**Kick-off: order-picking robot for warehouses**

Our customers are integrators who run robot fleets in other companies' warehouses. Their pickers walk too far. They want an autonomous delivery robot that drives to the shelf, shows the picker the item, takes it on board and carries it to packing. People load it by hand.

**Work**
- Payload 50 kg, top speed 1.5 m/s, eight hours on a charge.
- Keep at least five orders apart, with all goods between 300 and 1,050 mm above the floor.
- Integrators must be able to fit their own load carrier without opening the base.

**Limits**
- At most 650 mm long, 550 mm wide and 1,450 mm high; at most 55 kg empty.
- Dry, dusty indoor concrete with humps and hollows of up to 6 mm, but no sharp steps.
- Laden, it must start on a 5% ramp at 0.5 m/s², stay parked on 10%, and stop from full speed within 1 m of level floor once braking begins, also when power fails.

**People**
- The fleet's tablet is given: 162 x 243 x 8 mm, with a 136 x 217 mm screen, fed with 12 V and Ethernet. A hand-held barcode reader on a coiled lead goes with it. Both must suit a standing picker.
- A dead robot must be movable by hand. The place where people push must take 100 N, and the emergency stop a 250 N blow, without damage.
- ISO 3691-4 and ISO 13850 apply.

**Upkeep**
- Site staff change the battery without tools, and a drive wheel without removing the covers.

**Business**
- 800 robots a year. Works cost at most 5,500 euros each, with tooling spread over three years.

Processes and suppliers are open.

**Design reasoning**

**1. What the floor asks of the drive**

I size for the limit: 55 kg of robot plus 50 kg of goods, 105 kg.
- Ramp start: 105 x (0.49 for the slope + 0.5 + 0.2 for rolling) = 125 N.
- Parking on 10%: 105 x 9.81 x 0.1 = 103 N.
- Stopping at 1.25 m/s²: 131 N, over 1.5² / 2.5 = 0.9 m.

Two driven wheels of 200 mm steer by their speed difference. Each needs 125 x 0.1 / 2 = 6.2 N m, at 143 rpm for 1.5 m/s.

A geared motor would lie inboard of its wheel, where suspension and battery need the width. I choose a gearless outer-rotor hub motor, 7 N m rated and 18 N m peak. It fits inside the wheel and saves the cost of a gearbox. A 6 N m spring-applied brake on each axle gives 12 / 0.1 = 120 N together, above the 103 N for parking.

**2. Grip that follows the payload**

Sprung drive wheels are the usual answer. I estimate that the wheels should carry about 45% of the laden weight, 464 N. Springs set for that would take 86% of the empty robot's 540 N and leave the castors almost bare. Set for half the empty weight, they would need a friction of nearly 0.5 in a laden stop.

So each side gets a rocker with a drive wheel at one end and a tail castor at the other. The pivot is 42 mm behind the axle and, driving forward, 144 mm ahead of the castor's contact. At rest the two then share every load 77 to 23, without springs to buy or set; braking takes load off the castor. Two nose castors are fixed to the floor plate.

A 6 mm hump under a wheel turns the rocker 3.0° against the body driving forward and 3.5° astern. Rubber buffers stop it at 4.4°.

The rockers are milled 6061 and turn in plain bushes on one C45 bar. At the bar's shoulder a laden wheel and castor give 17 N m, or 43 MPa in the 16 mm journal.

**3. A wheel that drops out**

The axle's flats lie in a groove that is open below, closed by a clamp with two M6 screws. Wheel, motor, brake and leads come away downward. A way beside the rocker passes the plug.

At the rocker's face the wheel load bends the axle with 232 N x 56 mm = 13 N m, about 22 MPa across flats and cable bore. One 6004 bearing sits in each hub cover; the outer one locates the wheel and the inner one floats. A lip seal and a sealing cap keep dust out.

**4. A frame built round the battery**

The battery is the heaviest bought item and belongs low. At the 90 W mean draw, eight hours take 720 Wh; a 25.6 V, 30 Ah lithium iron phosphate pack holds 768 Wh. It is 184 mm wide and slides between side frames 186 mm apart, through a door in the nose with two captive thumb screws. Its floating connector sits off the middle, so a pack put in upside down butts against it.

The frame is a 6 mm steel floor plate, two folded 3 mm steel sides and a 5 mm aluminium deck. A cast frame would need large tools for 800 a year. Laser-cut and folded sheet needs almost none, and the cost aim settles it. One side frame, turned over, serves both hands; so does one castor bracket.

**5. Six compartments on two supports**

Bought bins, 405 x 300 mm and stacked at 172 mm, each take a divider. Two bins hold only four orders. Four would reach about 1,095 mm, above the limit. Three give six compartments between about 378 and 925 mm. The tray slopes 5° toward the mast, so goods settle at the back.

A carrier hung only from the mast would load its foot with 490 N x 207 mm = 101 N m all day. Instead a folded steel beam hooks into the mast and is screwed to a pedestal over the rear of the deck. With the goods' weight over the middle of the lowest bin's floor, the mast then carries about 45% of the payload and the pedestal 55%. Four screws release the carrier. Twelve slots in each mast post, at 45 mm pitch, offer other heights to other carriers.

**6. One profile for mast and cables**

The mast is a 146 x 50 mm aluminium extrusion: two box posts, a cable duct between them and four screw ports. Welding the same from tubes would add jigs and labour to each robot.

A 250 N blow on the stop button behind the head puts 105 N m on the mast's foot. That is about 12 MPa in the slotted posts and 1.2 kN on each of the two most loaded M6 screws.

A welded neck carries the head over the bins. The screen's centre is 1,131 mm up and leans back 20°. The head has an open grip slot on one side and a trough with magnets for the reader on the other. An aluminium plate inside takes a push on the grip into the neck, so the plastic shell doesn't carry it alone.

The button behind the head is away from the picker's side, so a second one stands beside the screen, at the picker's right hand and 1,230 mm up. On the screen's face a 250 N blow would push forward with 235 N, and about 65 N up there tips the empty robot. So the button sits on a level leaf of a 5 mm aluminium bracket, and the blow goes straight down. It lands 52 mm outside the line on which the body stands: 250 x 0.052 = 13 N m, against about 65 N m from the empty robot's weight. The bracket, held to the neck by two M5 screws, then sees about 100 MPa.

**7. Moulded covers**

Skirts, top shell and battery door are 3 mm ABS; the black band is 2.5 mm PC-ABS. Thermoforming has cheaper tools, but tabs and screw bosses would have to be glued on. Injection moulding forms them in one shot, and three years' volume, 2,400 sets, carries the moulds. In return the walls need draft, and the tabs must release with the core.

**8. Stopping and seeing**

The two stop buttons, wired in series, work a two-channel safety relay. The relay orders the motors to brake at once and drops contactor and brakes 1.5 s later; the stop itself takes 1.5 / 1.25 = 1.2 s. Loss of power applies the brakes directly. While the relay is set, a button on the mast lifts them for pushing; release screws do so when it has dropped out or the battery is flat.

A laser scanner looks forward through a slit in the band. One depth camera sits low in the nose, another high on the neck.

**9. Leads**

Motor and brake leads loop beside each rocker to one shared plug. Power, data and stop wires climb the duct in clips and part at two couplings under the neck cover. A lead runs from the first stop button through that cover to the second, whose bracket comes off before the cover does. The tablet gets 12 V and Ethernet through one of the couplings.

**How the pieces are made**
- Laser-cut, and folded where needed: frame, brackets, pedestal, beam, tray, neck plates.
- Milled or turned: rockers, pivot bar, axles, rims.
- Die-cast, then turned: hub covers.
- Extruded, then milled: mast.
- Injection moulded: shells, lenses, wheel trims and caps.
- Bought: motor kits, brakes, castors, battery, most electronics, bins.

**Assembly**
1. Weld the neck. Build each hub motor on the bench, with the axle guided by a bearing before the magnets reach the stator.
2. Fit pivot bar, electrics, side frames, nose castors and bulkhead to the floor plate.
3. Slide on the rockers, then add tail castors and wheels.
4. Close the frame with the deck, which already carries the mast.
5. Fit bands, top shell and skirts. Pass the electronics shelf in through the battery door.
6. Add battery, neck, the second stop button on its bracket, head, pedestal, beam, tray and bins.

**Service**
- Battery: two thumb screws.
- Computer and scanner: out through the same door, after the battery.
- Wheel: from below, with the covers in place.
- Top shell: only after the carrier, the pedestal, the neck and all that stands out from the mast (cover, buttons, charging socket) are off. I accept that for a shell in one piece.

**Check against the brief**
- Size: met, 580 x 482 x 1,310 mm within 650 x 550 x 1,450 mm.
- Mass: estimated at 50 kg; to be weighed.
- Payload: the highest static stress found under it is 43 MPa, in the rockers' bar, where C45 yields above 300 MPa. Shocks and fatigue at its square shoulder have to be worked out; to be tested on the whole robot.
- Speed and 5% ramp: met on rated torque, 6.2 of 7 N m at 143 rpm; heating and grip to be tested.
- Parking on 10%: the brakes hold, 120 N against 103 N; the tyres' grip on dusty concrete is to be tested.
- Stopping: 0.9 m calculated with the motors. On the brakes alone it is 0.98 m without rolling drag, a thin margin that leaves out the wheels' own inertia and the spread of brake torque. The sum must include them, and a stronger brake is needed if it passes 1 m. Both stops are to be tested. When power fails, the empty robot brakes harder, 120 / 50 = 2.4 m/s², and its tail castors are likely to lift. Even a normal laden stop leaves only about 5 N on them, by estimate.
- Floor of 6 mm: missed. The rockers take a single hump or hollow, 3.5° of 4.4° used, though one nose castor may lift. A hump right beside a hollow can reach the stops: a wheel 12 mm above or below the castors asks for up to 2 x 3.5 = 7.0°. The buffers must allow that, but at 7.0° the tail castor's bracket would rise 18 mm, into the side frame. The room around the rockers has to be worked out, then tested.
- Eight hours: not shown. 768 / 90 = 8.5 h holds for a new pack run flat, at an estimated draw. The usable charge after ageing has to be worked out, with a larger pack if it is under 720 Wh; to be tested on real routes.
- Orders and reach: met, six compartments for five orders, 378 to 925 mm within 300 to 1,050 mm.
- Other carriers: met, four screws and two hooks.
- Tablet and reader: both fit and are supplied; the working height is to be tested with pickers.
- Moving a dead robot: to be tested. With a flat battery, or a dead screen that can't reset the relay, someone must first turn the release screws on the brakes, inboard of the wheels.
- 100 N push and 250 N blow: strength to be tested; standing up to the push is missed. I estimate that about 65 N at the grip tips the empty robot if its wheels are held, so it is pushed with the brakes released. About 41 N on the screen lifts the empty robot's tail castors. People will also push with the brakes on, so nose castors further forward and ballast low in the base must keep it standing at 100 N, and when power fails. Both have to be worked out within 650 mm and 55 kg, which leaves under 5 kg for ballast, new scanners and any larger battery or brakes together. A pull on the grip, or a 250 N blow on the button behind the head with its 86 N toward the picker, leans the robot back on its rockers, further with the extra swing they need, so the same sums must show that it doesn't fall on the person.
- Battery change: met, without tools.
- Wheel change: the wheel comes out downward with the covers on; its plug sits above a way of only 29 x 71 mm, too narrow for a hand. The reach past the lowered wheel has to be worked out, and the plug moved if it fails; then to be tested.
- Dust: sealed hubs; to be tested. The three circuit boards are bare and need a coating or cover, which isn't in the model yet.
- ISO 13850: to be assessed. One stop button is behind the head, the other beside the screen on the picker's side, both on the same relay. A straight 250 N blow on the second doesn't tip the empty robot, 13 N m against about 65. One that slants outward by more than about 10° can, by estimate, so the ballast must cover that too or the button move inward; to be tested.
- ISO 3691-4: missed. The scanner has no stated safety rating and nothing looks astern, so reversing is held to 0.3 m/s with a warning. Its slit, 222 mm up, also looks over a person lying on the floor, for whom the usual test piece is 200 mm thick. Two scanners rated to performance level d must replace it, below that height on opposite corners, where the covers must make room, and stop the robot over two channels; both are dear and count against the 5,500 euros.
- Cost: not costed; parts, labour and tooling over 2,400 robots have to be added up before release. Gearless motors, springless rockers, folded sheet, parts shared between the sides and bought bins serve it.

The model that follows doesn't have four changes yet: the rockers' extra swing, the nose castors further forward with their ballast, the rated scanners, and the circuit boards' coating or cover. All four hold up its release: the castors and scanners guard people, the extra swing keeps the drive wheels on the floor, and the coating or cover keeps dust off the boards.

design.py (build123d, millimetres) builds the pieces and their assembly, and ends with product, the parts list, where each made piece names the folder of its shop programs. Its other words: bodies: what moves as one, the first standing still; joins: how the copies of a body hold; joints: a tree, each at 0 in the pose drawn; stops: copies that meet at the end of a range; rolls: how it runs on the floor; cables: drawn only; order: each copy with the way it comes from, and how far; show: about six seconds of the product at work; along: threaded on before the wire is fixed; carries: the load of its use; yearly: how many are made in a year; spec: the ratings, loads, sizes and flows of such a product; drives: what moves each axis; tools: tool points with their payload. Part 1 of 4:

FILE: design.py
"""Order-picking robot with three divided bins.

z is up, x runs along the drive axle, y along the way it drives. Screen, bin mouths and tail lamp face -y; the mast leads.
"""
import math
from bisect import bisect
from functools import cache
from itertools import accumulate

from build123d import *


SIDES = (-1, 1)
CUT, KEEP = Mode.SUBTRACT, Mode.INTERSECT
CLEAR = {3: 3.4, 4: 4.5, 5: 5.5, 6: 6.6}  # clearance holes, ISO 273 medium
CLINCH = {3: 4.2, 4: 5.4, 5: 6.4}  # holes for self-clinching nuts
PILOT = 2.8  # in plastic, for 3.5 tapping screws
BOSS_D = 7
TAPPED, POST_TAPPED = 18, 15  # depths of blind M6 holes
SUNK_D = 11.2  # countersink for ISO 10642 M5

# Base: the skin, as level sections (z, half width, tail y, nose y)
SKIN_ROWS = [(40, 221, -220, 274), (55, 225, -226, 280), (75, 229, -234, 287), (120, 235, -251, 301), (165, 238, -262, 310), (200, 237, -266, 312),
             (221, 235, -267, 311), (245, 231, -265, 308), (266, 224, -259, 301), (282, 211, -249, 270), (294, 192, -236, 210), (302, 168, -222, 146)]
SKIN_FULLNESS = 2.75  # 2 would be an ellipse
WALL = 3
CREST_Z = SKIN_ROWS[-1][0]
DISH = (295, 151, -205, 122)  # the sunk field on top
DISH_SLOPE = 30
GATE_PAD = (0, 140, CREST_Z + 0.6)  # under the carrier
BAND_INSET, BAND_WALL = 3.3, 2.5
FAR = 400
# Trim lines, seen from the side (y, z, corner radius)
TOP_RIM = [(-FAR, 266), (-208, 266, 14), (-163, 190, 14), (-68, 190, 20), (-32, 231, 14), (76, 231, 14), (104, 198, 14), (185, 198, 14), (238, 250, 14), (FAR, 250)]
REAR_SKIRT_EDGE = [(-FAR, 221), (-212, 221, 14), (-176, 158, 4), (-98, 151, 8), (-98, 80, 60), (-93, 55)]
FRONT_SKIRT_EDGE = [(FAR, 210), (244, 210, 14), (200, 158, 4), (114, 151, 8), (114, 80, 60), (109, 55)]
SKIRT_Z = 55
CASTOR_NOTCH = [(153, SKIRT_Z - 1), (144, 75, 3)]
NOSE_NOTCH = [(46, SKIRT_Z - 1), (164, SKIRT_Z - 1), (142, 75, 10), (70, 75, 10)]  # each nose castor swings through one
BAND_Z, BAND_ARCH_R, BAND_ARCH_Z = 140, 106, 110
REAR_BAND_TOP = [(-FAR, 273), (-195, 273), (-150, 240), (-19, 238)]
FRONT_BAND_TOP = [(FAR, 264), (225, 264), (190, 240), (63, 238)]
REAR_BAND_NOTCH = [(198, BAND_Z - 6), (166, 211, 10)]  # behind the skirt
FRONT_BAND_NOTCH = [(193, BAND_Z - 6), (158, 200, 10)]
LENS_OUTLINE = [(163, 228, 3), (172, 241, 2), (162, 256, 3)]
LENS_INSET, LENS_WALL = 0.65, 2.5
LAMP_Z, LAMP_Y, LAMP_SCREW_X = 239, -212, 122
LAMP_BOARD = (306, 20)
LAMP_WINDOWS, LAMP_RIB_X = [(23, 112), (132, 157)], 21
SCAN_SLIT = (165, 222, 244)  # half width, from z, to z
DOOR = (122, 104, 196)  # battery door: half width, from z, to z
DOOR_SCREW, DOOR_SEAT_Y, DOOR_SCREW_L = (109, 150), 291, 35
DOOR_PAD_X, DOOR_PAD, DOOR_PAD_T, DOOR_PAD_SQUEEZE = 70, 20, 4, 1.2
SEAM = 1
TAB_W, TAB_T, TAB_DRAFT = 20, 3, 0.01
SHELL_SCREWS = [(s * x, y) for s in SIDES for x, y in ((197, -104), (194, 146))]
REAR_BAND_SCREWS = [(s * 70, -224) for s in SIDES]
FRONT_BAND_SCREWS = [(s * 100, 262) for s in SIDES]
REAR_SKIRT_SCREWS = [(-163, -162), (0, -204), (163, -162)]
FRONT_SKIRT_SCREWS = [(-163, 207), (-75, 267), (75, 267), (163, 207)]
MARKER_Y, MARKER_L, MARKER_X, MARKER_Z, MARKER_PITCH = 22, 80, 216, 217, 60
MARKER_SCREW_X = 200

# Chassis
FLOOR_Z, FLOOR_T = 100, 6
FLOOR_TOP = FLOOR_Z + FLOOR_T
FRAME_X, FRAME_T, FRAME_FLANGE, FRAME_Y = 93, 3, 27, (-204, 266)
PLUG_WAY = (-8, 63)  # from y, to y: a wheel's plug passes floor plate and side frame here with both its leads, inboard of the swing arm
FLOOR_OUTLINE = [(118, -213, 10), (151, -196, 10), (151, -171, 4), (174, -171, 6), (174, -153, 4), (153, -153, 4), (137, -163, 6), (137, -185, 4), (39, -185, 4), (39, -111, 4), (119, -111, 4),
                 (119, PLUG_WAY[0], 4), *[(FRAME_X, y, 4) for y in PLUG_WAY], (150, PLUG_WAY[1], 6), (150, 90, 6), (121, 104, 10), (121, 140, 10), (174, 160, 10), (174, 216, 6),
                 (147, 216, 4), (147, 240, 10), (126, 260, 10), (92, 276, 10)]
FLOOR_WAY = (152, 180)
FLOOR_WINDOWS = [(-60, 60, 0, 60), (-60, 60, 80, 140), (-40, 40, 160, 212)]
DECK_Z, DECK_T = 250, 5
DECK_TOP = DECK_Z + DECK_T
DECK_OUTLINE = [(84, -233, 8), (124, -200, 8), (124, -150, 20), (205, -114, 6), (211, -60, 20), (211, 100, 20), (202, 156, 6), (124, 200, 20), (124, 271, 10), (85, 271, 3), (76, 291, 4)]
DECK_WINDOWS = [(-60, 60, 40, 130), (134, 184, -60, 110), (-184, -134, -60, 110), (-50, 50, -200, -150)]
DECK_WAYS = [(0, 180), (20, -70)]
GROMMET, RELAY_GROMMET, MARKER_GROMMET = (30, 24), (16, 12), (8, 5)  # hole, bore
FRAME_MID, FRAME_H = (FLOOR_TOP + DECK_Z) / 2, DECK_Z - FLOOR_TOP
FRAME_SCREWS = [(110, y) for y in (-195, -60, 160, 243)]
FLOOR_SCREWS = FRAME_SCREWS[:3]  # the nose castors lie under the fourth
FRAME_WINDOWS = [(80, 125), (140, 205)]
FRAME_NOTCHES = [(-186, -110, 16), (*PLUG_WAY, 16)]  # from y, to y, depth: for the tail castor's bracket and the motor's plug
MOTOR_WAY, MARKER_WAY, RELAY_WAY = (10, 216), (-18, 226), (-90, 230)  # through the side frames
SOCKET_D = 20  # barrel of the motors' sockets and of the charge socket
MOTOR_LEAD, MARKER_LEAD = 7.5, 2.5
BRAKE_LEAD_AT, BRAKE_LEAD_RISE, LOOP_Y = -30, (108, 44), 90  # its angle above +y on the brake, where it climbs through the plug's way, and the far end of both leads' loops
BULKHEAD_Y, BULKHEAD_Z, BULKHEAD_SCREWS = -20, (108, 190), [(-38, 124), (-38, 166)]
SHELF_Z, SHELF_Y, SHELF_HALF, SHELF_LIP = 195, (-10, 296), FRAME_X - 1, 15
TONGUE_X, TONGUE_W, TONGUE_END = 70, 16, BULKHEAD_Y - 6
SHELF_SCREW = (DOOR_SCREW[0], FRAME_MID)
THIN = 2  # sheet of bulkhead, shelf and brackets

# Drive wheels; along the axle, 0 is the middle of the motor and + is outward
WHEEL_X, AXLE_Y, WHEEL_R = 200, 8, 100
TYRE = (-24, 32)
TYRE_SHOULDER = 15
SIPES, SIPE_W, SIPE_L, SIPE_DEPTH, SIPE_SLANT = 24, 1.5, 16, 1, 20  # on each shoulder
RIM_OD, RIM_ID, RIM_HALF = 166, 150, 22
RIM_BOLT_R, RIM_BOLTS = 79, 6
RIM_GROOVE, RIM_LEDGE = (3, 9, 1.5), (1, 3)  # from, to and depth of the grooves that key the tyre; height and width of the magnets' stop
COVER_FLANGE, COVER_PAD, COVER_BOSS, COVER_HEX, TRIM_BOLT_R = 4, 10.5, 7, 42, 53  # the hexagon drives the brake's disc
BEARING = (20, 42, 12)  # 6004-2RS
BEARING_AT, BEARING_FLOAT = 14, 0.5  # the outer bearing locates the wheel, the inner one floats
CIRCLIP = (19, 1.2)  # DIN 471: groove, thickness
SEAL = (20, 35, 7)  # DIN 3760 A
SEAL_AT = BEARING_AT + BEARING[2] + 1
AXLE_END, AXLE_FLATS, AXLE_FLAT_FROM, AXLE_BORE = -74, 16, -46, 10.5
STATOR_SEAT, STATOR_AT = 25, 1
KEY = (4, 10, 7.5)  # DIN 6885 A: width, length, middle
LEAD_HOLE = (9.5, 55, -14.5)  # diameter, angle, where it meets the axis
STATOR_R, STATOR_STACK, STATOR_SLOTS, POLES = 71.5, 24, 27, 30
MAGNET_HALF = STATOR_STACK / 2 + 1
ENCODER = (48, 63, 4)  # bore, outside, width
BRAKE_D, BRAKE_BORE, BRAKE_L, BRAKE_DISC, BRAKE_BOLT_R, BRAKE_PLATE_T = 90, 52, 19, (74, -33.6, -29.6), 41, 6
TRIM_R, TRIM_IN, TRIM_AT, TRIM_FACE, CAP_CROWN = 87.5, 75, RIM_HALF + COVER_PAD, 38, 41
CAP_R = TRIM_IN - SEAM
PRY_NOTCH = (9, 3)  # diameter, depth

# Suspension: on each side an arm rocks on a pivot between the drive wheel and the tail castor, so that the two share every load, 77 to 23; y counts from the axle
ARM_X, ARM_W, ARM_BOTTOM, ARM_TOP = 135, 26, 76, 122
BAR, PIVOT_Y, PIVOT_D, BUSH_OD, BUSH_FLANGE, BUSH_L = 20, -42, 16, 18, (24, 1), 12
PIVOT_Z = FLOOR_Z - BAR / 2
BAR_SCREW_X, BAR_DOWEL_X, DOWEL = (45, 80), 62, (4, 12)  # ISO 2338; the dowels set the wheels' toe
ARM_TAIL_Y, ARM_NOSE_Y, ARM_NOSE_Z = -160, 78, 88
BRACKET_T, BRACKET_L, BRACKET_SCREW_Y = 8, 48, (-151, -118)
CLAMP_L, CLAMP_SCREW_Y, CLAMP_T = 54, 18, 10
DROOP_Y, DROOP_L, DROOP_THREAD, BUFFER_D, BUFFER_T = 68, 30, 11, 16, 3
SWING = 4.4

# Castors
CASTOR_D, CASTOR_W, CASTOR_TRAIL, CASTOR_HUB, CASTOR_T = 75, 32, 30, 40, 2
CASTOR_PLATE, CASTOR_HOLES = (90, 66), (75, 45)
CASTORS = [(s * 88, y) for y in (-148, 222) for s in SIDES]
CASTOR_SCREWS = [(x + i * CASTOR_HOLES[0] / 2, y + j * CASTOR_HOLES[1] / 2) for x, y in CASTORS for i in SIDES for j in SIDES]

# Electrics in the base
BATTERY = (184, 290, 84)
GLIDE, GLIDE_T, GLIDE_PITCH = (286, 20), 2, (150, 90)  # the battery slides on two strips that reach the floor plate's edge; two more under the shelf keep it down
BATTERY_Z = FLOOR_TOP + GLIDE_T
SOCKET_Z, SOCKET_PITCH = BATTERY_Z + BATTERY[2] / 2 + 12, 62  # off the middle, so that a pack upside down butts against it
SOCKET_NOSE, SOCKET_FLOAT = (46, 22), 2
DRIVER, DRIVER_Y, DRIVER_HOLES = (136, 90, 30), -128, (126, 60)
RELAY = (110, 60, 22.5)  # outside the right frame, on the holes that carry the driver on the left one
BOARD_PLUGS = {"relay": (-36, 35), "brakes": (-17, 35), "markers": (-2, 35), "tail": (11, 35), "beacon": (23, 35), "computer bus": (38, 35),
               "supply": (-42, -34), "buttons": (-23, -34), "converter": (-2, -34), "contactor": (18, -34), "driver bus": (37, -34)}
BOARD, BOARD_Y, BOARD_HOLES, BOARD_T, STANDOFF_H = (120, 90), -120, (110, 80), 1.6, 8
CONTACTOR_AT, CONTACTOR_PITCH = (0, -112), 56
FUSE_AT, FUSE_PITCH, FUSE_STUDS = (0, -72), 70, {"in": (16, 0), "40 A": (-16, -8), "5 A": (-16, 8)}
SPEAKER_AT, SPEAKER_PITCH, SPEAKER_CUT = (0, -166), 42, 48
COMPUTER, COMPUTER_AT, COMPUTER_HOLES = (124, 90, 46), (0, 90), (140, 60)
CONVERTER_AT, CONVERTER_PITCH = (-50, 192), 62
IMU_AT, IMU_PITCH = (0, 10), 40
LIDAR_AT, LIDAR_HOLES = (0, 268), 42
AERIALS, AERIAL_STUD = [(s * 150, 140) for s in SIDES], 12
CAMERA, CAMERA_PITCH, USB_WAY = (80, 20, 22), 45, (14, 9, 3)  # the way passes a USB-C plug, 12.35 x 6.5
LOW_CAMERA_AT = (258, 82)
CAMERA_BRACKET_SCREWS = [(s * 20, 238) for s in SIDES]
MAST_WAY = 27  # half of the opening behind the mast's cover

# Mast and neck
MAST_W, MAST_POST, MAST_Y, MAST_D, MAST_TOP, MAST_WALL = 146, 30, 240, 50, 881, 2.5
MAST_MID, POST_X, POST_IN = MAST_Y + MAST_D / 2, (MAST_W - MAST_POST) / 2, MAST_W / 2 - MAST_POST
MAST_PORTS = [(s * 34, y) for s in SIDES for y in (257, 276)]
SLOT_W, SLOT_L, SLOT_PITCH, SLOT_TOP, SLOTS = 5, 25, 45, 831, 12
COVER_T, COVER_Z, COVER_SCREW_X = 1.5, 296, 32
COVER_SCREW_Z = [SLOT_TOP - 176 * k for k in range(3)]
BUTTON_Z, RELEASE_Z, CHARGE_Z = 760, 700, 420
CLIP_BORE, CLIP_RISE, DUCT_CLIP_X, DUCT_CLIP_Z = 14, 13.5, 17, (340, 580, 810)
COUPLING_L, COUPLING_X, COUPLING_Z = 44, 13, 922  # the harness parts here, behind the neck's cover
NECK_R, NECK_WALL, NECK_CORNER, NECK_PLATE, NECK_V = 150, 2, 3, 10, 30
FLANGE, FLANGE_T, HEAD_MOUNT = (158, 100), 8, 75
STOP_AT, RUNG_PITCH, HIGH_CAMERA_Z = 80, 44, 925  # a rung on each side of the stop button takes the blow on it
STOP_BRACKET_T, STOP_BRACKET_X, STOP_BRACKET_Y = 5, (-74, 226), (58, 102)  # the picker's stop button, beside the head; x and y are the head's
PICKER_STOP_X, STOP_LEAF, STOP_FOLD = 200, 43, (121, 8)  # from the fold to the button; the fold's y and radius
NECK_LEAD_WAY, STOP_LEAD_WAY = (7, -58), (PICKER_STOP_X, 84)  # its lead passes the neck's cover (x, z) and the bracket (x, y)
NECK_SCREW_X = 15
NECK_VENT = 10  # each welded tube vents and drains through the foot

# Head: x across, y up its face, z toward the worker; 0 is the middle of the screen, on the front face
HEAD_AT, HEAD_LEAN = (0, 12, 1131), 20
HEAD_NOTCH = [(97, -151, 20), (106, -133, 10), (164, -130, 16)]  # the corner that the reader's nose overhangs
HEAD_OUTLINE = [(0, -159.5, 850), *HEAD_NOTCH, (172, 22, 2000), (164, 173, 48), (0, 185, 1500), (-164, 173, 48), (-172, 22, 2000), (-163, -145, 48)]
HEAD_EDGE = 8
HEAD_SPLIT, HEAD_BACK, HEAD_WALL = -14, -32, 2.5
DRAFT = 1.5
GRIP_X, GRIP_Y, GRIP_L, GRIP_W, TROUGH_W, TROUGH_DEPTH = 129, 12, 194, 27, 30, 22
FIELD = [(89, -124, 10), (89, 132, 10), (66, 132, 6), (59, 139, 6)]
FIELD_DEPTH = 3
TABLET, TABLET_Y, TABLET_LAP = (162, 243, 8), 2.5, 4
SCREEN = (136, 217)
GASKET_T, GASKET_SQUEEZE = 2, 0.65
TABLET_Z = -FIELD_DEPTH - HEAD_WALL - GASKET_T + GASKET_SQUEEZE
CLAMP_Z = TABLET_Z - TABLET[2]
TABLET_SCREWS = [(i * 85, TABLET_Y + j * 85) for i in SIDES for j in SIDES]
HEAD_SCREWS = [(s * x, y) for s in SIDES for x, y in ((129, 138), (129, -108), (55, -136), (55, 156))]
PLATE_Z, PLATE_T = HEAD_BACK + HEAD_WALL, 2.5
HEAD_BOLTS = [(i * HEAD_MOUNT / 2, NECK_V + j * HEAD_MOUNT / 2) for i in SIDES for j in SIDES]
BEACON_W, BEACON_Y = 62, (162, 188)
BEACON_BOARD, BEACON_BOARD_AT = (50, 36), (0, 160, -11.7)
BEACON_PLUG, LAMP_PLUG = (0, -11), (0, 0)
BEACON_SCREWS = [(s * 19, 148) for s in SIDES]
READER_W, READER_H, READER_Y, READER_NOSE = 56, 34, (-150, -11), 29
MAGNETS = [(GRIP_X, y) for y in (-65, -30)]
COIL_R, COIL_WIRE, COIL_PITCH, COIL_TURNS, COIL_Z = 9.5, 5.5, 7, 11.75, -7
BOOT_D, BOOT_L, BOOT_RIBS = (28, 22), 21, 4
MICROPHONE, MICROPHONE_D = [(GRIP_X + x, 120) for x in (-4, 0, 4)], 1.5
LEAD_WAY, LEAD_WAY_D = (GRIP_X - 2, 94), 15  # it passes the reader's USB-C plug

# Carrier: 0 is on the tray, under the foot of the lowest bin
TRAY_AT, TRAY_TILT = (0, -70, 394), 5
TRAY_T, TRAY_HALF, TRAY_LIP, TRAY_LIP_Y, TRAY_BACK, TRAY_BACK_HALF = 4, 211, 20, (16, 170), 256, 110
TRAY_NOSE = (-56, 80, -110, 520)  # corner y and radius, apex y and radius
TRAY_SCREWS = [(s * 38, y) for s in SIDES for y in (-15, 105, 225)]
MAT_T, MAT_RIB, MAT_RIB_W, MAT_PITCH, MAT_RIM = 2, 1.5, 6, 12.5, 4
BEAM_HALF, BEAM_T, BEAM_FRONT, BEAM_FLAP, BEAM_DEPTH, BEAM_END = 59.5, 3, -47, 48, 32, 290
HOOK_Z = SLOT_TOP - (SLOTS - 1) * SLOT_PITCH - SLOT_L
PEDESTAL_Z, PEDESTAL_Y, PEDESTAL_T, PEDESTAL_LEAN = 297, (-148, -66), 3, 19
PEDESTAL_POSTS, POST_D = [(s * 44, -112) for s in SIDES], 16
PEDESTAL_SCREWS = [(y, -23) for y in (-29, -9)]
BIN_HALF, BIN_BACK, BIN_PITCH, BIN_WALL, BIN_CORNER = 202, 256, 172, 2.5, 14
BIN_LIP_Y, BIN_LABEL, BIN_RUNNER, BIN_RAIL = -44, (66, 102), 208, 216
BIN_PIP_Z, RAIL_NOTCHES, RAIL_NOTCH_L, RAIL_NOTCH_PITCH = 52, 5, 20, 45
STRIP, LABEL, LABEL_X, FILM = (362, 30), (38, 39), 128, 0.3


# ---- modelling aids -------------------------------------------------------------------------------------------------

def contour(corners):
    """A flat face through corners (u, v) or (u, v, radius)."""
    points, stops = [Vector(*c[:2]) for c in corners], []
    for k, p in enumerate(points):
        radius = corners[k][2] if len(corners[k]) > 2 else 0
        a, b = (points[k - 1] - p).normalized(), (points[(k + 1) % len(points)] - p).normalized()
        half = math.radians(a.get_angle(b)) / 2
        stops.append((p + a * (radius / math.tan(half)), p + (a + b).normalized() * (radius / math.sin(half) - radius), p + b * (radius / math.tan(half))) if radius else (p,))
    edges = []
    for stop, following in zip(stops, stops[1:] + stops[:1]):
        if len(stop) > 1:
            edges.append(Edge.make_three_point_arc(*stop))
        if (following[0] - stop[-1]).length > 1e-6:
            edges.append(Edge.make_line(stop[-1], following[0]))
    face = Face(Wire(edges))
    return face if face.normal_at().Z > 0 else -face


def both_sides(half):
    """The corners of a symmetric outline, from those of its right half."""
    return [*half, *[(-c[0], *c[1:]) for c in reversed(half) if c[0]]]


def inset_by(corners, distance):
    """The corners of an anticlockwise, rounded outline, so far inside it."""
    points, moved = [Vector(*c[:2]) for c in corners], []
    for k, p in enumerate(points):
        a, b = (p - points[k - 1]).normalized(), (points[(k + 1) % len(points)] - p).normalized()
        q = p + Vector(0, 0, 1).cross(a + b) * (distance / (1 + a.dot(b)))
        moved.append((q.X, q.Y, corners[k][2] - distance * math.copysign(1, a.cross(b).Z)))
    return moved


def oblong(u0, u1, v0, v1, radius=0):
    return [(u0, v0, radius), (u1, v0, radius), (u1, v1, radius), (u0, v1, radius)]


def centred(width, length, radius=0, at=(0, 0)):
    return oblong(at[0] - width / 2, at[0] + width / 2, at[1] - length / 2, at[1] + length / 2, radius)


def grid(width, length, at=(0, 0)):
    return [(at[0] + i * width / 2, at[1] + j * length / 2) for i in SIDES for j in SIDES]


def pair(pitch, at=(0, 0)):
    return [(at[0] + s * pitch / 2, at[1]) for s in SIDES]


def circle_of(radius, count, start=0):
    return [(radius * math.cos(math.radians(start + 360 * k / count)), radius * math.sin(math.radians(start + 360 * k / count))) for k in range(count)]


def folded(outside, thickness, radius):
    """The section of bent sheet, from its outside line, which turns left at each bend."""
    points = [Vector(*p) for p in outside]
    normals = [Vector(0, 0, 1).cross(b - a).normalized() for a, b in zip(points, points[1:])]
    inside = [p + (m + n) * (thickness / (1 + m.dot(n))) for p, m, n in zip(points, normals[:1] + normals, normals + normals[-1:])]
    bent = [0, *[1] * (len(points) - 2), 0]
    return [(p.X, p.Y, b * (radius + thickness)) for p, b in zip(points, bent)] + [(p.X, p.Y, b * radius) for p, b in zip(inside, bent)][::-1]


def across(axis, level):
    """The sketch plane square to an axis: (y, z) across x, (x, z) across y, (x, y) across z."""
    return {"x": Plane.YZ.offset(level), "y": Plane.XZ.offset(-level), "z": Plane.XY.offset(level)}[axis]


WAY = {"x": Vector(1, 0, 0), "y": Vector(0, 1, 0), "z": Vector(0, 0, 1)}


def prism(axis, outlines, start, end, mode=Mode.ADD):
    """Extrudes one outline, or several, along an axis."""
    outlines = outlines if isinstance(outlines[0], list) else [outlines]
    add([Solid.extrude(across(axis, start) * contour(o), WAY[axis] * (end - start)) for o in outlines], mode=mode)


def drafted(axis, corners, start, end, taper, mode=Mode.ADD):
    """Extrudes an outline along an axis, narrowing toward the end by the taper."""
    face = across(axis, start) * contour(corners)
    way = WAY[axis] * math.copysign(1, end - start)
    extrude(face if face.normal_at().dot(way) > 0 else -face, amount=abs(end - start), taper=taper, mode=mode)


def rounds(axis, places, d, start, end, mode=Mode.ADD, end_d=None):
    """Round bosses or pins along an axis; with end_d they taper."""
    way = WAY[axis] * math.copysign(1, end - start)
    planes = [Plane(across(axis, start).from_local_coords(p), z_dir=way) for p in places]
    add([Solid.make_cone(d / 2, end_d / 2, abs(end - start), p) if end_d else Solid.make_cylinder(d / 2, abs(end - start), p) for p in planes], mode=mode)


def holes(axis, places, d, start=-FAR, end=FAR, end_d=None):
    rounds(axis, places, d, start, end, CUT, end_d)


def turned(profile, mode=Mode.ADD):
    """Revolves a profile (radius, z) about z."""
    revolve(Plane.XZ * contour(profile), Axis.Z, mode=mode)


def facing(point, way):
    """A place whose z points along a way."""
    return Plane(Vector(point), z_dir=way).location


UP, DOWN = (0, 0, 1), (0, 0, -1)
HEAD = Location(HEAD_AT, (90 - HEAD_LEAN, 0, 0))
TRAY = Location(TRAY_AT, (-TRAY_TILT, 0, 0))


def spot(place, point):
    """Where a point of a placed piece lies."""
    return tuple((place * Pos(*point)).position)


def way_of(place, way):
    return tuple(Vector(spot(place, way)) - place.position)


def on_tray(y, z):
    """A point of the side view in the carrier's own coordinates."""
    return spot(TRAY.inverse(), (0, y, z))[1:]


# ---- base shells ----------------------------------------------------------------------------------------------------

def level_section(z, half, tail, nose):
    """A full, rounded outline at one height. Its seam lies over the right wheel."""
    turns = [2 * math.pi * k / 36 for k in range(36)]
    reach = [(abs(math.cos(t)) ** SKIN_FULLNESS + abs(math.sin(t)) ** SKIN_FULLNESS) ** (-1 / SKIN_FULLNESS) for t in turns]
    points = [Vector(half * r * math.cos(t), (nose + tail) / 2 + (nose - tail) / 2 * r * math.sin(t), z) for t, r in zip(turns, reach)]
    return Wire([Edge.make_spline(points, periodic=True, parameters=list(range(37)))])


@cache
def skin_profiles():
    """SKIN_ROWS at fine, even steps, on curves that never overshoot them."""
    steps = [math.hypot(b[0] - a[0], 1.5 * (b[1] - a[1])) for a, b in zip(SKIN_ROWS, SKIN_ROWS[1:])]
    rates = [[(v - u) / h for u, v in zip(a, b)] for a, b, h in zip(SKIN_ROWS, SKIN_ROWS[1:], steps)]
    slopes = [rates[0], *([2 * p * q / (p + q) if p * q > 0 else 0 for p, q in zip(a, b)] for a, b in zip(rates, rates[1:])), rates[-1]]
    run, rows = [0, *accumulate(steps)], []
    for i in range(201):
        k = min(bisect(run, run[-1] * i / 200), len(steps)) - 1
        t, h = (run[-1] * i / 200 - run[k]) / steps[k], steps[k]
        rows.append([(1 + 2 * t) * (1 - t) ** 2 * a + t * (1 - t) ** 2 * h * p + t * t * (3 - 2 * t) * b + t * t * (t - 1) * h * q
                     for a, b, p, q in zip(SKIN_ROWS[k], SKIN_ROWS[k + 1], slopes[k], slopes[k + 1])])
    return rows


@cache
def skin(inset=0):
    """The solid body of the base, so far inside its skin."""
    rows, lines = skin_profiles(), []
    for column, out in ((1, 1), (2, -1), (3, 1)):
        line = []
        for k, row in enumerate(rows):
            a, b = rows[max(k - 1, 0)], rows[min(k + 1, len(rows) - 1)]
            lean = math.atan2(out * (a[column] - b[column]), b[0] - a[0])
            line.append((row[0] - inset * math.sin(lean), row[column] - out * inset * math.cos(lean)))
        lines.append(line)

    def width(line, z):
        k = min(max(bisect(line, (z,)), 1), len(line) - 1)
        return line[k - 1][1] + (line[k][1] - line[k - 1][1]) * (z - line[k - 1][0]) / (line[k][0] - line[k - 1][0])

    return Solid.make_loft([level_section(z, *(width(line, z) for line in lines)) for z, _ in lines[0][::10]])


@cache
def dish(inset=0):
    """The sunk field of the top shell, so far under its surface."""
    z, half, tail, nose = DISH
    slope = math.radians(DISH_SLOPE)
    spread = [((level - z) / math.tan(slope) + inset / math.sin(slope), level) for level in (z - inset, CREST_Z + 2)]
    return Solid.make_loft([level_section(level, half + s, tail - s, nose + s) for s, level in spread], ruled=True)


def closed_by(line, z):
    """A trim line, closed to an outline at one level."""
    return [*line, (line[-1][0], z), (line[0][0], z)]


def slotted_tabs(screws, seat, side, out, gusset):
    """Tabs that lie over (+1) or under (-1) a plate and reach out to a shell's wall, each with an open slot for an M4 screw and a gusset along one edge."""
    tabs, reach = [], 90
    for x, y in screws:
        edge = x + math.copysign(TAB_W / 2 - 2.5, x or 1)
        with BuildPart() as rib:
            prism("z", both_sides_at(edge, [(0.7 + reach * TAB_DRAFT, y + out * reach), (0.7, y - out * 4)]), 0, FAR)
            prism("x", [(y - out * 4, seat + side), (y + out * reach, seat + side), (y + out * reach, seat + side * gusset)], -FAR, FAR, KEEP)
        with BuildPart() as tab:
            prism("z", both_sides_at(x, [(TAB_W / 2 + 1.2, y + out * reach), (TAB_W / 2, y - out * 8, 1), (2.4, y - out * 8), (2.25, y + out * 2.5, 2.2)]), 0, FAR)
            prism("x", [(y + out * along, seat + side * high) for along, high in ((-8, 13 * TAB_DRAFT), (reach, (5 - reach) * TAB_DRAFT), (reach, TAB_T + reach * TAB_DRAFT), (-8, TAB_T - 8 * TAB_DRAFT))], -FAR, FAR, KEEP)
            add(rib.part)
        tabs.append(tab.part)
    return tabs


def both_sides_at(x, half):
    return [(x + c[0], *c[1:]) for c in both_sides(half)]


def make_top_shell():
    with BuildPart() as room:
        add(skin(WALL))
        add(dish(WALL), mode=CUT)
        rounds("z", SHELL_SCREWS, BOSS_D, DECK_TOP, CREST_Z, CUT, BOSS_D + 1)
    with BuildPart() as shell:
        add(skin())
        add(dish(), mode=CUT)
        prism("x", closed_by(TOP_RIM, 0), -FAR, FAR, CUT)
        add(room.part, mode=CUT)
        holes("z", SHELL_SCREWS, PILOT, DECK_TOP, DECK_TOP + 23, PILOT - 0.45)
        prism("z", centred(MAST_W + 2 * SEAM, MAST_D + 2 * SEAM, 3, (0, MAST_MID)), DECK_TOP + 8, FAR, CUT)
        holes("z", PEDESTAL_POSTS, POST_D + 2 * SEAM)
        rounds("z", [GATE_PAD[:2]], 9, CREST_Z - 1, GATE_PAD[2], end_d=8)
    return shell.part


def skirt(edge, screws, out):
    with BuildPart() as room:
        add(skin(WALL))
        add(slotted_tabs(screws, FLOOR_Z, -1, out, 30), mode=CUT)
    with BuildPart() as shell:
        add(skin())
        prism("x", [*edge, (out * FAR, SKIRT_Z)], -FAR, FAR, KEEP)
        add(room.part, mode=CUT)
    return shell.part


def make_rear_skirt():
    with BuildPart() as shell:
        add(skirt(REAR_SKIRT_EDGE, REAR_SKIRT_SCREWS, -1))
        prism("y", both_sides(CASTOR_NOTCH), -FAR, -190, CUT)
    return shell.part


def make_front_skirt():
    with BuildPart() as shell:
        add(skirt(FRONT_SKIRT_EDGE, FRONT_SKIRT_SCREWS, 1))
        prism("y", [oblong(-DOOR[0], DOOR[0], *DOOR[1:], 3), centred(CAMERA[0] + 8, CAMERA[1] + 6, 8, (0, LOW_CAMERA_AT[1]))], 250, FAR, CUT)
        prism("y", [[(s * c[0], *c[1:]) for c in NOSE_NOTCH] for s in SIDES], 200, FAR, CUT)
    return shell.part


DOOR_WELLS, DOOR_PADS = [pair(2 * x, (0, DOOR_SCREW[1])) for x in (DOOR_SCREW[0], DOOR_PAD_X)]
DOOR_PAD_Y = BULKHEAD_Y + BATTERY[1] + DOOR_PAD_T - DOOR_PAD_SQUEEZE
DOOR_PAD_OUTLINE = centred(DOOR_PAD, DOOR_PAD, 6)


def make_battery_door():
    """Its thumb screws are captive in two bosses; two finger wells carry the pads that hold the battery in its socket."""
    inside, outside = FRAME_Y[1], FRAME_Y[1] + 45
    with BuildPart() as room:
        add(skin(WALL))
        rounds("y", DOOR_WELLS, 13, inside, outside, CUT, 15)
        rounds("y", DOOR_PADS, 24, DOOR_PAD_Y, outside, CUT, 27)
    with BuildPart() as door:
        add(skin())
        prism("y", oblong(SEAM - DOOR[0], DOOR[0] - SEAM, DOOR[1] + SEAM, DOOR[2] - SEAM, 2), 250, FAR, KEEP)
        add(room.part, mode=CUT)
        holes("y", DOOR_WELLS, 11, DOOR_SEAT_Y, outside, 12)
        holes("y", DOOR_WELLS, 9, inside, DOOR_SEAT_Y - WALL, 8.4)
        holes("y", DOOR_WELLS, CLEAR[5])
        holes("y", DOOR_PADS, 19, DOOR_PAD_Y + 2.5, outside, 22)
    return door.part


def make_door_pad():
    with BuildPart() as pad:
        prism("z", DOOR_PAD_OUTLINE, 0, DOOR_PAD_T)
    return pad.part


def band_outline(top):
    """A band from the side: its top line, then round the wheel."""
    out, end = math.copysign(1, top[0][0]), top[-1][0]
    foot = math.sqrt(BAND_ARCH_R ** 2 - (BAND_Z - BAND_ARCH_Z) ** 2)
    first, last = math.acos(abs(end - AXLE_Y) / BAND_ARCH_R), math.acos(foot / BAND_ARCH_R)
    mid, reach = (first + last) / 2, BAND_ARCH_R / math.cos((first - last) / 2)
    return [*top, (end, BAND_ARCH_Z + BAND_ARCH_R * math.sin(first)), (AXLE_Y + out * reach * math.cos(mid), BAND_ARCH_Z + reach * math.sin(mid), BAND_ARCH_R - 5), (AXLE_Y + out * foot, BAND_Z), (out * FAR, BAND_Z - 5)]


LAMP_SCREWS = pair(2 * LAMP_SCREW_X, (0, LAMP_Z))


def make_rear_band():
    with BuildPart() as room:
        add(skin(BAND_INSET + BAND_WALL))
        add(slotted_tabs(REAR_BAND_SCREWS, DECK_TOP, 1, -1, 25), mode=CUT)
        rounds("y", LAMP_SCREWS, BOSS_D, LAMP_Y, LAMP_Y - 50, CUT, BOSS_D + 1)
        for place in pair(2 * LAMP_RIB_X, (0, LAMP_Z)):  # these ribs back the board at its socket
            drafted("y", centred(2.2, 12, 0, place), LAMP_Y - 52, LAMP_Y, 0.6, CUT)
    with BuildPart() as band:
        add(skin(BAND_INSET))
        prism("x", band_outline(REAR_BAND_TOP), -FAR, FAR, KEEP)
        add(room.part, mode=CUT)
        prism("y", [both_sides(REAR_BAND_NOTCH), *[oblong(s * a, s * b, LAMP_Z - 7, LAMP_Z + 11, 3) for a, b in LAMP_WINDOWS for s in SIDES]], -FAR, 0, CUT)
        holes("y", LAMP_SCREWS, PILOT, LAMP_Y, LAMP_Y - 27, PILOT - 0.5)
    return band.part


def make_front_band():
    with BuildPart() as room:
        add(skin(BAND_INSET + BAND_WALL))
        add(slotted_tabs(FRONT_BAND_SCREWS, DECK_TOP, 1, 1, 15), mode=CUT)
    with BuildPart() as band:
        add(skin(BAND_INSET))
        prism("x", band_outline(FRONT_BAND_TOP), -FAR, FAR, KEEP)
        add(room.part, mode=CUT)
        prism("y", [both_sides(FRONT_BAND_NOTCH), oblong(-SCAN_SLIT[0], *SCAN_SLIT, 6)], 0, FAR, CUT)
    return band.part


def make_tail_lens():
    with BuildPart() as lens:
        add(skin(LENS_INSET))
        prism("y", both_sides(LENS_OUTLINE), -FAR, 0, KEEP)
        add(skin(LENS_INSET + LENS_WALL), mode=CUT)
    return lens.part


# ---- chassis ---------------------------------------------------------------------------------------------

def mirrored(places):
    return [(s * x, y) for s in SIDES for x, y in places]


BAR_SCREWS, BAR_DOWELS = [mirrored([(x, AXLE_Y + PIVOT_Y) for x in row]) for row in (BAR_SCREW_X, [BAR_DOWEL_X])]
TAIL_CASTOR_SCREWS, NOSE_CASTOR_SCREWS = CASTOR_SCREWS[:8], CASTOR_SCREWS[8:]
BAY_SCREWS = pair(CONTACTOR_PITCH, CONTACTOR_AT) + pair(FUSE_PITCH, FUSE_AT)
SPEAKER_SCREWS = grid(SPEAKER_PITCH, SPEAKER_PITCH, SPEAKER_AT)
MARKER_SCREWS = mirrored([(MARKER_SCREW_X, MARKER_Y + s * MARKER_PITCH / 2) for s in SIDES])
DRIVER_SCREWS = grid(*DRIVER_HOLES, (DRIVER_Y, FRAME_MID))
BOARD_SCREWS = grid(*BOARD_HOLES, (BOARD_Y, FRAME_MID))
UNIT_SCREWS = grid(*COMPUTER_HOLES, COMPUTER_AT) + pair(CONVERTER_PITCH, CONVERTER_AT) + pair(IMU_PITCH, IMU_AT)
LIDAR_SCREWS = grid(LIDAR_HOLES, LIDAR_HOLES, LIDAR_AT)


def make_floor_plate():
    with BuildPart() as plate:
        prism("z", both_sides(FLOOR_OUTLINE), 0, FLOOR_T)
        prism("z", [oblong(*w, 10) for w in FLOOR_WINDOWS] + [centred(10, 12, 4, (s * ARM_X, AXLE_Y + DROOP_Y)) for s in SIDES], 0, FLOOR_T, CUT)
        holes("z", [SPEAKER_AT], SPEAKER_CUT)
        holes("z", [FLOOR_WAY], GROMMET[0])
        holes("z", mirrored(FLOOR_SCREWS), CLEAR[5])
        holes("z", BAR_SCREWS, CLEAR[6])
        holes("z", BAR_DOWELS, DOWEL[0] + 0.1)
        holes("z", NOSE_CASTOR_SCREWS, 6)
        holes("z", REAR_SKIRT_SCREWS + FRONT_SKIRT_SCREWS + CAMERA_BRACKET_SCREWS + BAY_SCREWS, 4)
        holes("z", SPEAKER_SCREWS, 3)
    return plate.part


def make_deck():
    with BuildPart() as deck:
        prism("z", both_sides(DECK_OUTLINE), 0, DECK_T)
        prism("z", [oblong(*w, 10) for w in DECK_WINDOWS], 0, DECK_T, CUT)
        holes("z", DECK_WAYS, GROMMET[0])
        holes("z", mirrored(FRAME_SCREWS), CLEAR[5])
        holes("z", MAST_PORTS + PEDESTAL_POSTS, CLEAR[6])
        holes("z", SHELL_SCREWS, CLEAR[4])
        holes("z", AERIALS, CLEAR[6])
        holes("z", REAR_BAND_SCREWS + FRONT_BAND_SCREWS + MARKER_SCREWS, 4)
    return deck.part


def make_side_frame():
    """A channel with a flange for the shelf and the battery door. It is alike above and below its middle, so that turned over it serves the other side."""
    half, tip, front = FRAME_H / 2, FRAME_FLANGE, FRAME_Y[1]

    def twice(places):
        return list({(y, s * (z - FRAME_MID)) for y, z in places for s in SIDES})

    with BuildPart() as frame:
        prism("y", folded([(tip, half), (0, half), (0, -half), (tip, -half)], FRAME_T, FRAME_T), FRAME_Y[0], front - 12)
        prism("z", folded([(tip, front), (0, front), (0, front - 12)], FRAME_T, FRAME_T), -45, 45)
        prism("x", [oblong(*w, -54, 54, 10) for w in FRAME_WINDOWS] + [oblong(a, b, s * (half - deep), s * FAR, 4) for a, b, deep in FRAME_NOTCHES for s in SIDES], -1, tip + 1, CUT)
        for way, d in ((MOTOR_WAY, SOCKET_D + 0.2), (MARKER_WAY, MARKER_GROMMET[0]), (RELAY_WAY, RELAY_GROMMET[0])):
            holes("x", twice([way]), d)
        holes("x", twice(BULKHEAD_SCREWS), CLEAR[4])
        holes("x", twice(DRIVER_SCREWS), CLINCH[4])
        holes("x", twice(BOARD_SCREWS), 3)
        holes("z", [(x - FRAME_X, y) for x, y in FRAME_SCREWS], CLINCH[5])
        holes("y", [(DOOR_SCREW[0] - FRAME_X, s * (DOOR_SCREW[1] - FRAME_MID)) for s in SIDES], CLINCH[5], front - FRAME_T, front)
        holes("y", [(SHELF_SCREW[0] - FRAME_X, 0)], CLINCH[4], front - FRAME_T, front)
    return frame.part


def make_bulkhead():
    with BuildPart() as wall:
        prism("z", folded([(FRAME_X, BULKHEAD_Y - 28), (FRAME_X, BULKHEAD_Y), (-FRAME_X, BULKHEAD_Y), (-FRAME_X, BULKHEAD_Y - 28)], THIN, THIN), *BULKHEAD_Z)
        prism("y", [[(x - TONGUE_W, BULKHEAD_Z[1]), (x + TONGUE_W, BULKHEAD_Z[1]), (x + TONGUE_W, SHELF_Z + 8, 3), (x - TONGUE_W, SHELF_Z + 8, 3)] for x in (-TONGUE_X, TONGUE_X)], BULKHEAD_Y - THIN, BULKHEAD_Y)
        prism("y", [oblong(x - TONGUE_W / 2 - 0.2, x + TONGUE_W / 2 + 0.2, SHELF_Z, SHELF_Z + THIN + 0.4) for x in (-TONGUE_X, TONGUE_X)], -FAR, FAR, CUT)  # slots for the shelf
        prism("y", centred(*[side + 2 * SOCKET_FLOAT for side in SOCKET_NOSE], 2, (0, SOCKET_Z)), -FAR, FAR, CUT)
        holes("y", pair(SOCKET_PITCH, (0, SOCKET_Z)), CLINCH[3])
        holes("x", BULKHEAD_SCREWS, CLINCH[4])
    return wall.part


SHELF_TOP = SHELF_Z + THIN
SHELF_SCREWS = pair(2 * SHELF_SCREW[0], (0, SHELF_SCREW[1]))


def make_shelf():
    """Two tongues hold its tail, and two screws behind the door its nose. With the battery out it draws forward, drops into the bay, and slides out of the door with all that it carries."""
    side, front, wing = SHELF_HALF - 2 * THIN - 2, FRAME_Y[1], SHELF_SCREW[0] + 9
    near, far = TONGUE_X - TONGUE_W / 2, TONGUE_X + TONGUE_W / 2
    tongue = [(near, SHELF_Y[0], 2), (near, TONGUE_END + 3), (near + 2, TONGUE_END), (far - 2, TONGUE_END), (far, TONGUE_END + 3), (far, SHELF_Y[0], 2)]
    with BuildPart() as shelf:
        prism("y", folded([(-SHELF_HALF, SHELF_Z + SHELF_LIP), (-SHELF_HALF, SHELF_Z), (SHELF_HALF, SHELF_Z), (SHELF_HALF, SHELF_Z + SHELF_LIP)], THIN, THIN), 28, front - 28)
        prism("z", both_sides([*tongue, (side, SHELF_Y[0], 4), (side, front + 2 * THIN, 3), (wing, front + 2 * THIN), (wing, front + 18, 4), (36, SHELF_Y[1], 5)]), SHELF_Z, SHELF_TOP)
        for s in SIDES:
            prism("x", folded([(front + 10, SHELF_TOP), (front, SHELF_TOP), (front, SHELF_SCREW[1] - 8)], THIN, THIN), s * (wing - 18), s * wing)
        prism("z", centred(60, 70, 10, COMPUTER_AT), SHELF_Z, SHELF_TOP, CUT)
        holes("z", UNIT_SCREWS + LIDAR_SCREWS, CLINCH[3])
        holes("y", SHELF_SCREWS, CLEAR[4], front, front + THIN)
    return shelf.part


GLIDE_OUTLINE = centred(*GLIDE, 5)


def make_glide():
    with BuildPart() as glide:
        prism("z", GLIDE_OUTLINE, 0, GLIDE_T)
    return glide.part


def make_marker_bracket():
    with BuildPart() as bracket:
        prism("y", folded([(MARKER_X, MARKER_Z - 5), (MARKER_X, DECK_TOP + THIN), (MARKER_SCREW_X - 9, DECK_TOP + THIN)], THIN, THIN), -MARKER_L / 2 - 12, MARKER_L / 2 + 12)
        holes("z", [(MARKER_SCREW_X, s * MARKER_PITCH / 2) for s in SIDES], CLEAR[4])
        holes("x", pair(MARKER_PITCH, (0, MARKER_Z)), CLEAR[3])
        holes("x", [(0, MARKER_Z + 1)], 6.5)
    return bracket.part


def make_camera_bracket():
    y, z = LOW_CAMERA_AT
    with BuildPart() as bracket:
        prism("x", folded([(y, z - 10), (y, FLOOR_Z), (CAMERA_BRACKET_SCREWS[0][1] - 8, FLOOR_Z)], THIN, THIN), -32, 32)
        holes("z", CAMERA_BRACKET_SCREWS, CLEAR[4])
        holes("y", pair(CAMERA_PITCH, (0, z)), CLEAR[3])
        prism("y", centred(*USB_WAY, (0, z)), y - THIN, y, CUT)
    return bracket.part


def make_pedestal_post():
    length = PEDESTAL_Z - DECK_TOP
    with BuildPart() as post:
        turned([(0, 0), (POST_D / 2 - 0.5, 0), (POST_D / 2, 0.5), (POST_D / 2, length - 0.5), (POST_D / 2 - 0.5, length), (0, length)])
        holes("z", [(0, 0)], 6, 0, POST_TAPPED)
        holes("z", [(0, 0)], 6, length, length - POST_TAPPED)
    return post.part


# ---- suspension ------------------------------------------------------------------------------------------

BRACKET_TOP, CLAMP_FACE = FLOOR_Z + BRACKET_T, WHEEL_R - AXLE_FLATS / 2 + 0.2  # the clamp bears on the axle, 0.2 clear of the arm
ARM_PROFILE = [(ARM_TAIL_Y, BRACKET_TOP, 2), (ARM_TAIL_Y + BRACKET_L + 6, BRACKET_TOP, 10), (PIVOT_Y - 14, ARM_BOTTOM, 14), (ARM_NOSE_Y, ARM_BOTTOM, 2), (ARM_NOSE_Y, ARM_NOSE_Z, 2), (46, ARM_NOSE_Z, 7),
               (30, ARM_TOP, 6), (ARM_TAIL_Y, ARM_TOP, 2)]
CLAMP_SCREWS = [(0, s * CLAMP_SCREW_Y) for s in SIDES]
BRACKET_SCREWS = [(0, y) for y in BRACKET_SCREW_Y]
PIN_CLIP = (12, 1.3, 23)  # DIN 6799: groove, thickness, outside


def make_swing_arm():
    with BuildPart() as arm:
        prism("x", ARM_PROFILE, -ARM_W / 2, ARM_W / 2)
        holes("x", [(PIVOT_Y, PIVOT_Z)], BUSH_OD)  # H7 for the bushes
        for s in SIDES:
            holes("x", [(PIVOT_Y, PIVOT_Z)], BUSH_OD + 0.8, s * ARM_W / 2, s * (ARM_W / 2 - 0.4), BUSH_OD)
        prism("x", oblong(-CLAMP_L / 2 - 0.5, CLAMP_L / 2 + 0.5, 0, CLAMP_FACE), -ARM_W, ARM_W, CUT)  # open below, so that a wheel is changed from underneath
        prism("x", oblong(-BEARING[0] / 2, BEARING[0] / 2, 0, WHEEL_R + AXLE_FLATS / 2), -ARM_W, ARM_W, CUT)  # the axle's flats lie in this groove
        holes("z", CLAMP_SCREWS, 6, CLAMP_FACE, CLAMP_FACE + TAPPED)
        holes("z", [(0, DROOP_Y)], 6)
        holes("z", BRACKET_SCREWS, CLEAR[6])
    return arm.part


def make_axle_clamp():
    with BuildPart() as clamp:
        prism("z", centred(ARM_W, CLAMP_L, 4), 0, CLAMP_T)
        holes("z", CLAMP_SCREWS, CLEAR[6])
    return clamp.part


def make_castor_bracket():
    """It carries the right tail castor; turned over, the left one."""
    (x, y), (wide, long) = CASTORS[1], CASTOR_PLATE
    near, far, outer = AXLE_Y + ARM_TAIL_Y, AXLE_Y + ARM_TAIL_Y + BRACKET_L, ARM_X + ARM_W / 2
    with BuildPart() as bracket:
        prism("z", [(x - wide / 2, y - long / 2, 6), (x + wide / 2, y - long / 2, 6), (x + wide / 2, near, 3), (outer, near, 3), (outer, far, 3), (outer - 24, far, 3), (outer - 24, y + long / 2, 3),
                    (x - wide / 2, y + long / 2, 6)], -BRACKET_T / 2, BRACKET_T / 2)
        holes("z", [(x, y)], 30)
        holes("z", TAIL_CASTOR_SCREWS[4:] + [(ARM_X, AXLE_Y + along) for along in BRACKET_SCREW_Y], 6)
    return bracket.part


PIN_R, BAR_SHOULDER = PIVOT_D / 2 - 0.03, ARM_X - ARM_W / 2 - BUSH_FLANGE[1] - 0.1
PIN_GROOVE, PIN_GROOVE_W = ARM_X + ARM_W / 2 + BUSH_FLANGE[1] + 0.1, PIN_CLIP[1] + 0.1
BAR_END = PIN_GROOVE + PIN_GROOVE_W + 2.5


def make_pivot_bar():
    """A square bar along z with a journal at each end; its face toward +x lies against the floor plate."""
    groove_end = PIN_GROOVE + PIN_GROOVE_W
    journal = [(0, BAR_SHOULDER), (PIN_R, BAR_SHOULDER), (PIN_R, PIN_GROOVE), (PIN_CLIP[0] / 2, PIN_GROOVE), (PIN_CLIP[0] / 2, groove_end), (PIN_R, groove_end), (PIN_R, BAR_END - 1), (PIN_R - 1, BAR_END), (0, BAR_END)]
    with BuildPart() as bar:
        prism("z", centred(BAR, BAR), -BAR_SHOULDER, BAR_SHOULDER)
        for s in SIDES:
            turned([(r, s * z) for r, z in journal])
        holes("x", [(0, x) for x, _ in BAR_SCREWS], 6)
        holes("x", [(0, x) for x, _ in BAR_DOWELS], DOWEL[0])  # H7
    return bar.part


# ---- hub motor ------------------------------------------------------------------------------------------------------

SEAT_R, SEAT_END = BEARING[0] / 2 - 0.005, BEARING_AT + BEARING[2]  # g6: the inner rings stand still under the load, and slide on by hand
STATOR_FIT_R = STATOR_SEAT / 2 + 0.02  # s6
AXLE_TIP, COLLAR_END, CIRCLIP_GROOVE_W = SEAT_END + 3.5, BEARING_FLOAT - BEARING_AT, CIRCLIP[1] + 0.1
AXLE_OUTER = [(0, AXLE_TIP), (SEAT_R - 0.7, AXLE_TIP), (SEAT_R, AXLE_TIP - 0.7), (SEAT_R, BEARING_AT), (STATOR_SEAT / 2 - 0.5, BEARING_AT), (STATOR_FIT_R, BEARING_AT - 0.5),
              (STATOR_FIT_R, STATOR_AT), (13.25, STATOR_AT)]
AXLE_INNER = [(13.25, COLLAR_END), (SEAT_R, COLLAR_END), (SEAT_R, AXLE_FLAT_FROM + 2), (SEAT_R - 0.05, AXLE_FLAT_FROM + 1), (SEAT_R - 0.05, AXLE_END + 1), (SEAT_R - 1.05, AXLE_END)]
LEAD_WAY_IN_AXLE = Plane((0, 0, LEAD_HOLE[2]), z_dir=(0, math.sin(math.radians(LEAD_HOLE[1])), math.cos(math.radians(LEAD_HOLE[1]))))
AXLE_BORE_END = LEAD_HOLE[2] + 4
KEYWAY_FLOOR = STATOR_SEAT / 2 - 2.5


def key_outline():
    return centred(KEY[0], KEY[1], KEY[0] / 2, (0, KEY[2]))

def make_axle():
    with BuildPart() as axle:
        turned([*AXLE_OUTER, *AXLE_INNER, (AXLE_BORE / 2 + 0.5, AXLE_END), (AXLE_BORE / 2, AXLE_END + 0.5), (AXLE_BORE / 2, AXLE_BORE_END), (0, AXLE_BORE_END + 1.9)])
        turned(oblong(CIRCLIP[0] / 2, BEARING[0], SEAT_END, SEAT_END + CIRCLIP_GROOVE_W), CUT)
        prism("y", [oblong(s * AXLE_FLATS / 2, s * 20, AXLE_END - 1, AXLE_FLAT_FROM) for s in SIDES], -20, 20, CUT)
        prism("x", key_outline(), KEYWAY_FLOOR, 20, CUT)
        add(Solid.make_cylinder(LEAD_HOLE[0] / 2, 30, LEAD_WAY_IN_AXLE), mode=CUT)  # its edges are rounded by hand, and the lead is bedded in it with silicone
    return axle.part


RIM_SCREWS = circle_of(RIM_BOLT_R, RIM_BOLTS)
TRIM_SCREWS = circle_of(TRIM_BOLT_R, 3, 90)


def rim_seat():
    """The outside of the rim between its ends, with the two grooves."""
    r, (near, far, deep) = RIM_OD / 2, RIM_GROOVE
    half = [(r, near), (r - deep, near), (r - deep, far), (r, far)]
    return [(radius, -z) for radius, z in reversed(half)] + half


def make_rim():  # the magnets' back iron
    a, b, h, (high, wide) = RIM_ID / 2, RIM_OD / 2, RIM_HALF, RIM_LEDGE
    ledge = [(a, -MAGNET_HALF), (a - high, -MAGNET_HALF), (a - high, -MAGNET_HALF - wide), (a, -MAGNET_HALF - wide)]
    with BuildPart() as rim:
        turned([(a + 0.5, -h), (b, -h), *rim_seat(), (b, h), (a + 0.5, h), (a, h - 0.5), *ledge, (a, 0.5 - h)])
        for s in SIDES:
            holes("z", RIM_SCREWS, 4, s * h, s * (h - 11))
    return rim.part


COVER_SEAT = (BEARING_AT - RIM_HALF, SEAT_END - RIM_HALF)
COVER_SEAT_R = BEARING[1] / 2 - 0.01  # N7: the outer ring turns
COVER_END = SEAL_AT + SEAL[2] - RIM_HALF
SPIGOT_R, SPIGOT_L, COVER_R = RIM_ID / 2 - 0.02, 3, RIM_OD / 2 - 0.5
ENCODER_SEAT_R, ENCODER_STOP = ENCODER[0] / 2 - 0.03, COVER_SEAT[0] + ENCODER[2]


def hexagon(flats):
    return circle_of(flats / math.sqrt(3), 6)


def hub_cover_casting(stock=0):
    """The cover without its drilled holes; stock is left on the faces that are turned. z = 0 lies on the rim."""
    seat, seal, (low, high) = COVER_SEAT_R - stock, SEAL[1] / 2 - stock, COVER_SEAT
    if stock:
        spigot = [(COVER_R, -stock), (SPIGOT_R + stock, -stock, 0.8), (SPIGOT_R + stock - 0.15, -SPIGOT_L)]
        encoder_seat = [(ENCODER_SEAT_R + stock, ENCODER_STOP - stock, 0.8), (ENCODER_SEAT_R + stock - 0.15, low)]
        bore = [(seat, low), (seat - 0.4, high - stock, 0.8), (seal - 0.25, high - stock), (seal, COVER_END - 0.8)]
    else:
        spigot = [(COVER_R, 0), (SPIGOT_R, 0), (SPIGOT_R, 0.5 - SPIGOT_L), (SPIGOT_R - 0.5, -SPIGOT_L)]
        encoder_seat = [(ENCODER_SEAT_R, ENCODER_STOP), (ENCODER_SEAT_R, low + 0.5), (ENCODER_SEAT_R - 0.5, low)]
        bore = [(seat + 0.5, low), (seat, low + 0.5), (seat, high), (seal, high), (seal, COVER_END - 0.4)]
    with BuildPart() as cover:
        turned([(0, COVER_BOSS), (24.7, COVER_BOSS), (24.9, 3.5, 1), (72, 3.5), (73, COVER_FLANGE), (COVER_R - 0.15, COVER_FLANGE), *spigot,
                (71.8, -SPIGOT_L), (71.4, 0.5, 1.5), (26.3, 0.5, 1.5), (26, ENCODER_STOP - stock), *encoder_seat, (0, low)])
        drafted("z", hexagon(COVER_HEX), COVER_BOSS, COVER_END, DRAFT)
        turned([(0, low), *bore, (SEAL[1] / 2 + 0.5, COVER_END), (0, COVER_END)], CUT)
        rounds("z", TRIM_SCREWS, 9.6, 2, COVER_PAD, end_d=9)
        rounds("z", TRIM_SCREWS, 9.6, 2, -1, end_d=9.3)
        for angle in range(30, 360, 120):  # ribs
            add(Rot(0, 0, angle) * Solid.extrude(Plane.XZ.offset(-1.25) * contour([(24, 1), (24, -2.5), (66, 1)]), (0, -2.5, 0)))
    return cover.part


def make_hub_cover():
    with BuildPart() as cover:
        add(hub_cover_casting())
        holes("z", RIM_SCREWS, CLEAR[4])
        holes("z", TRIM_SCREWS, 4, COVER_PAD, COVER_PAD - 8.5)
    return cover.part
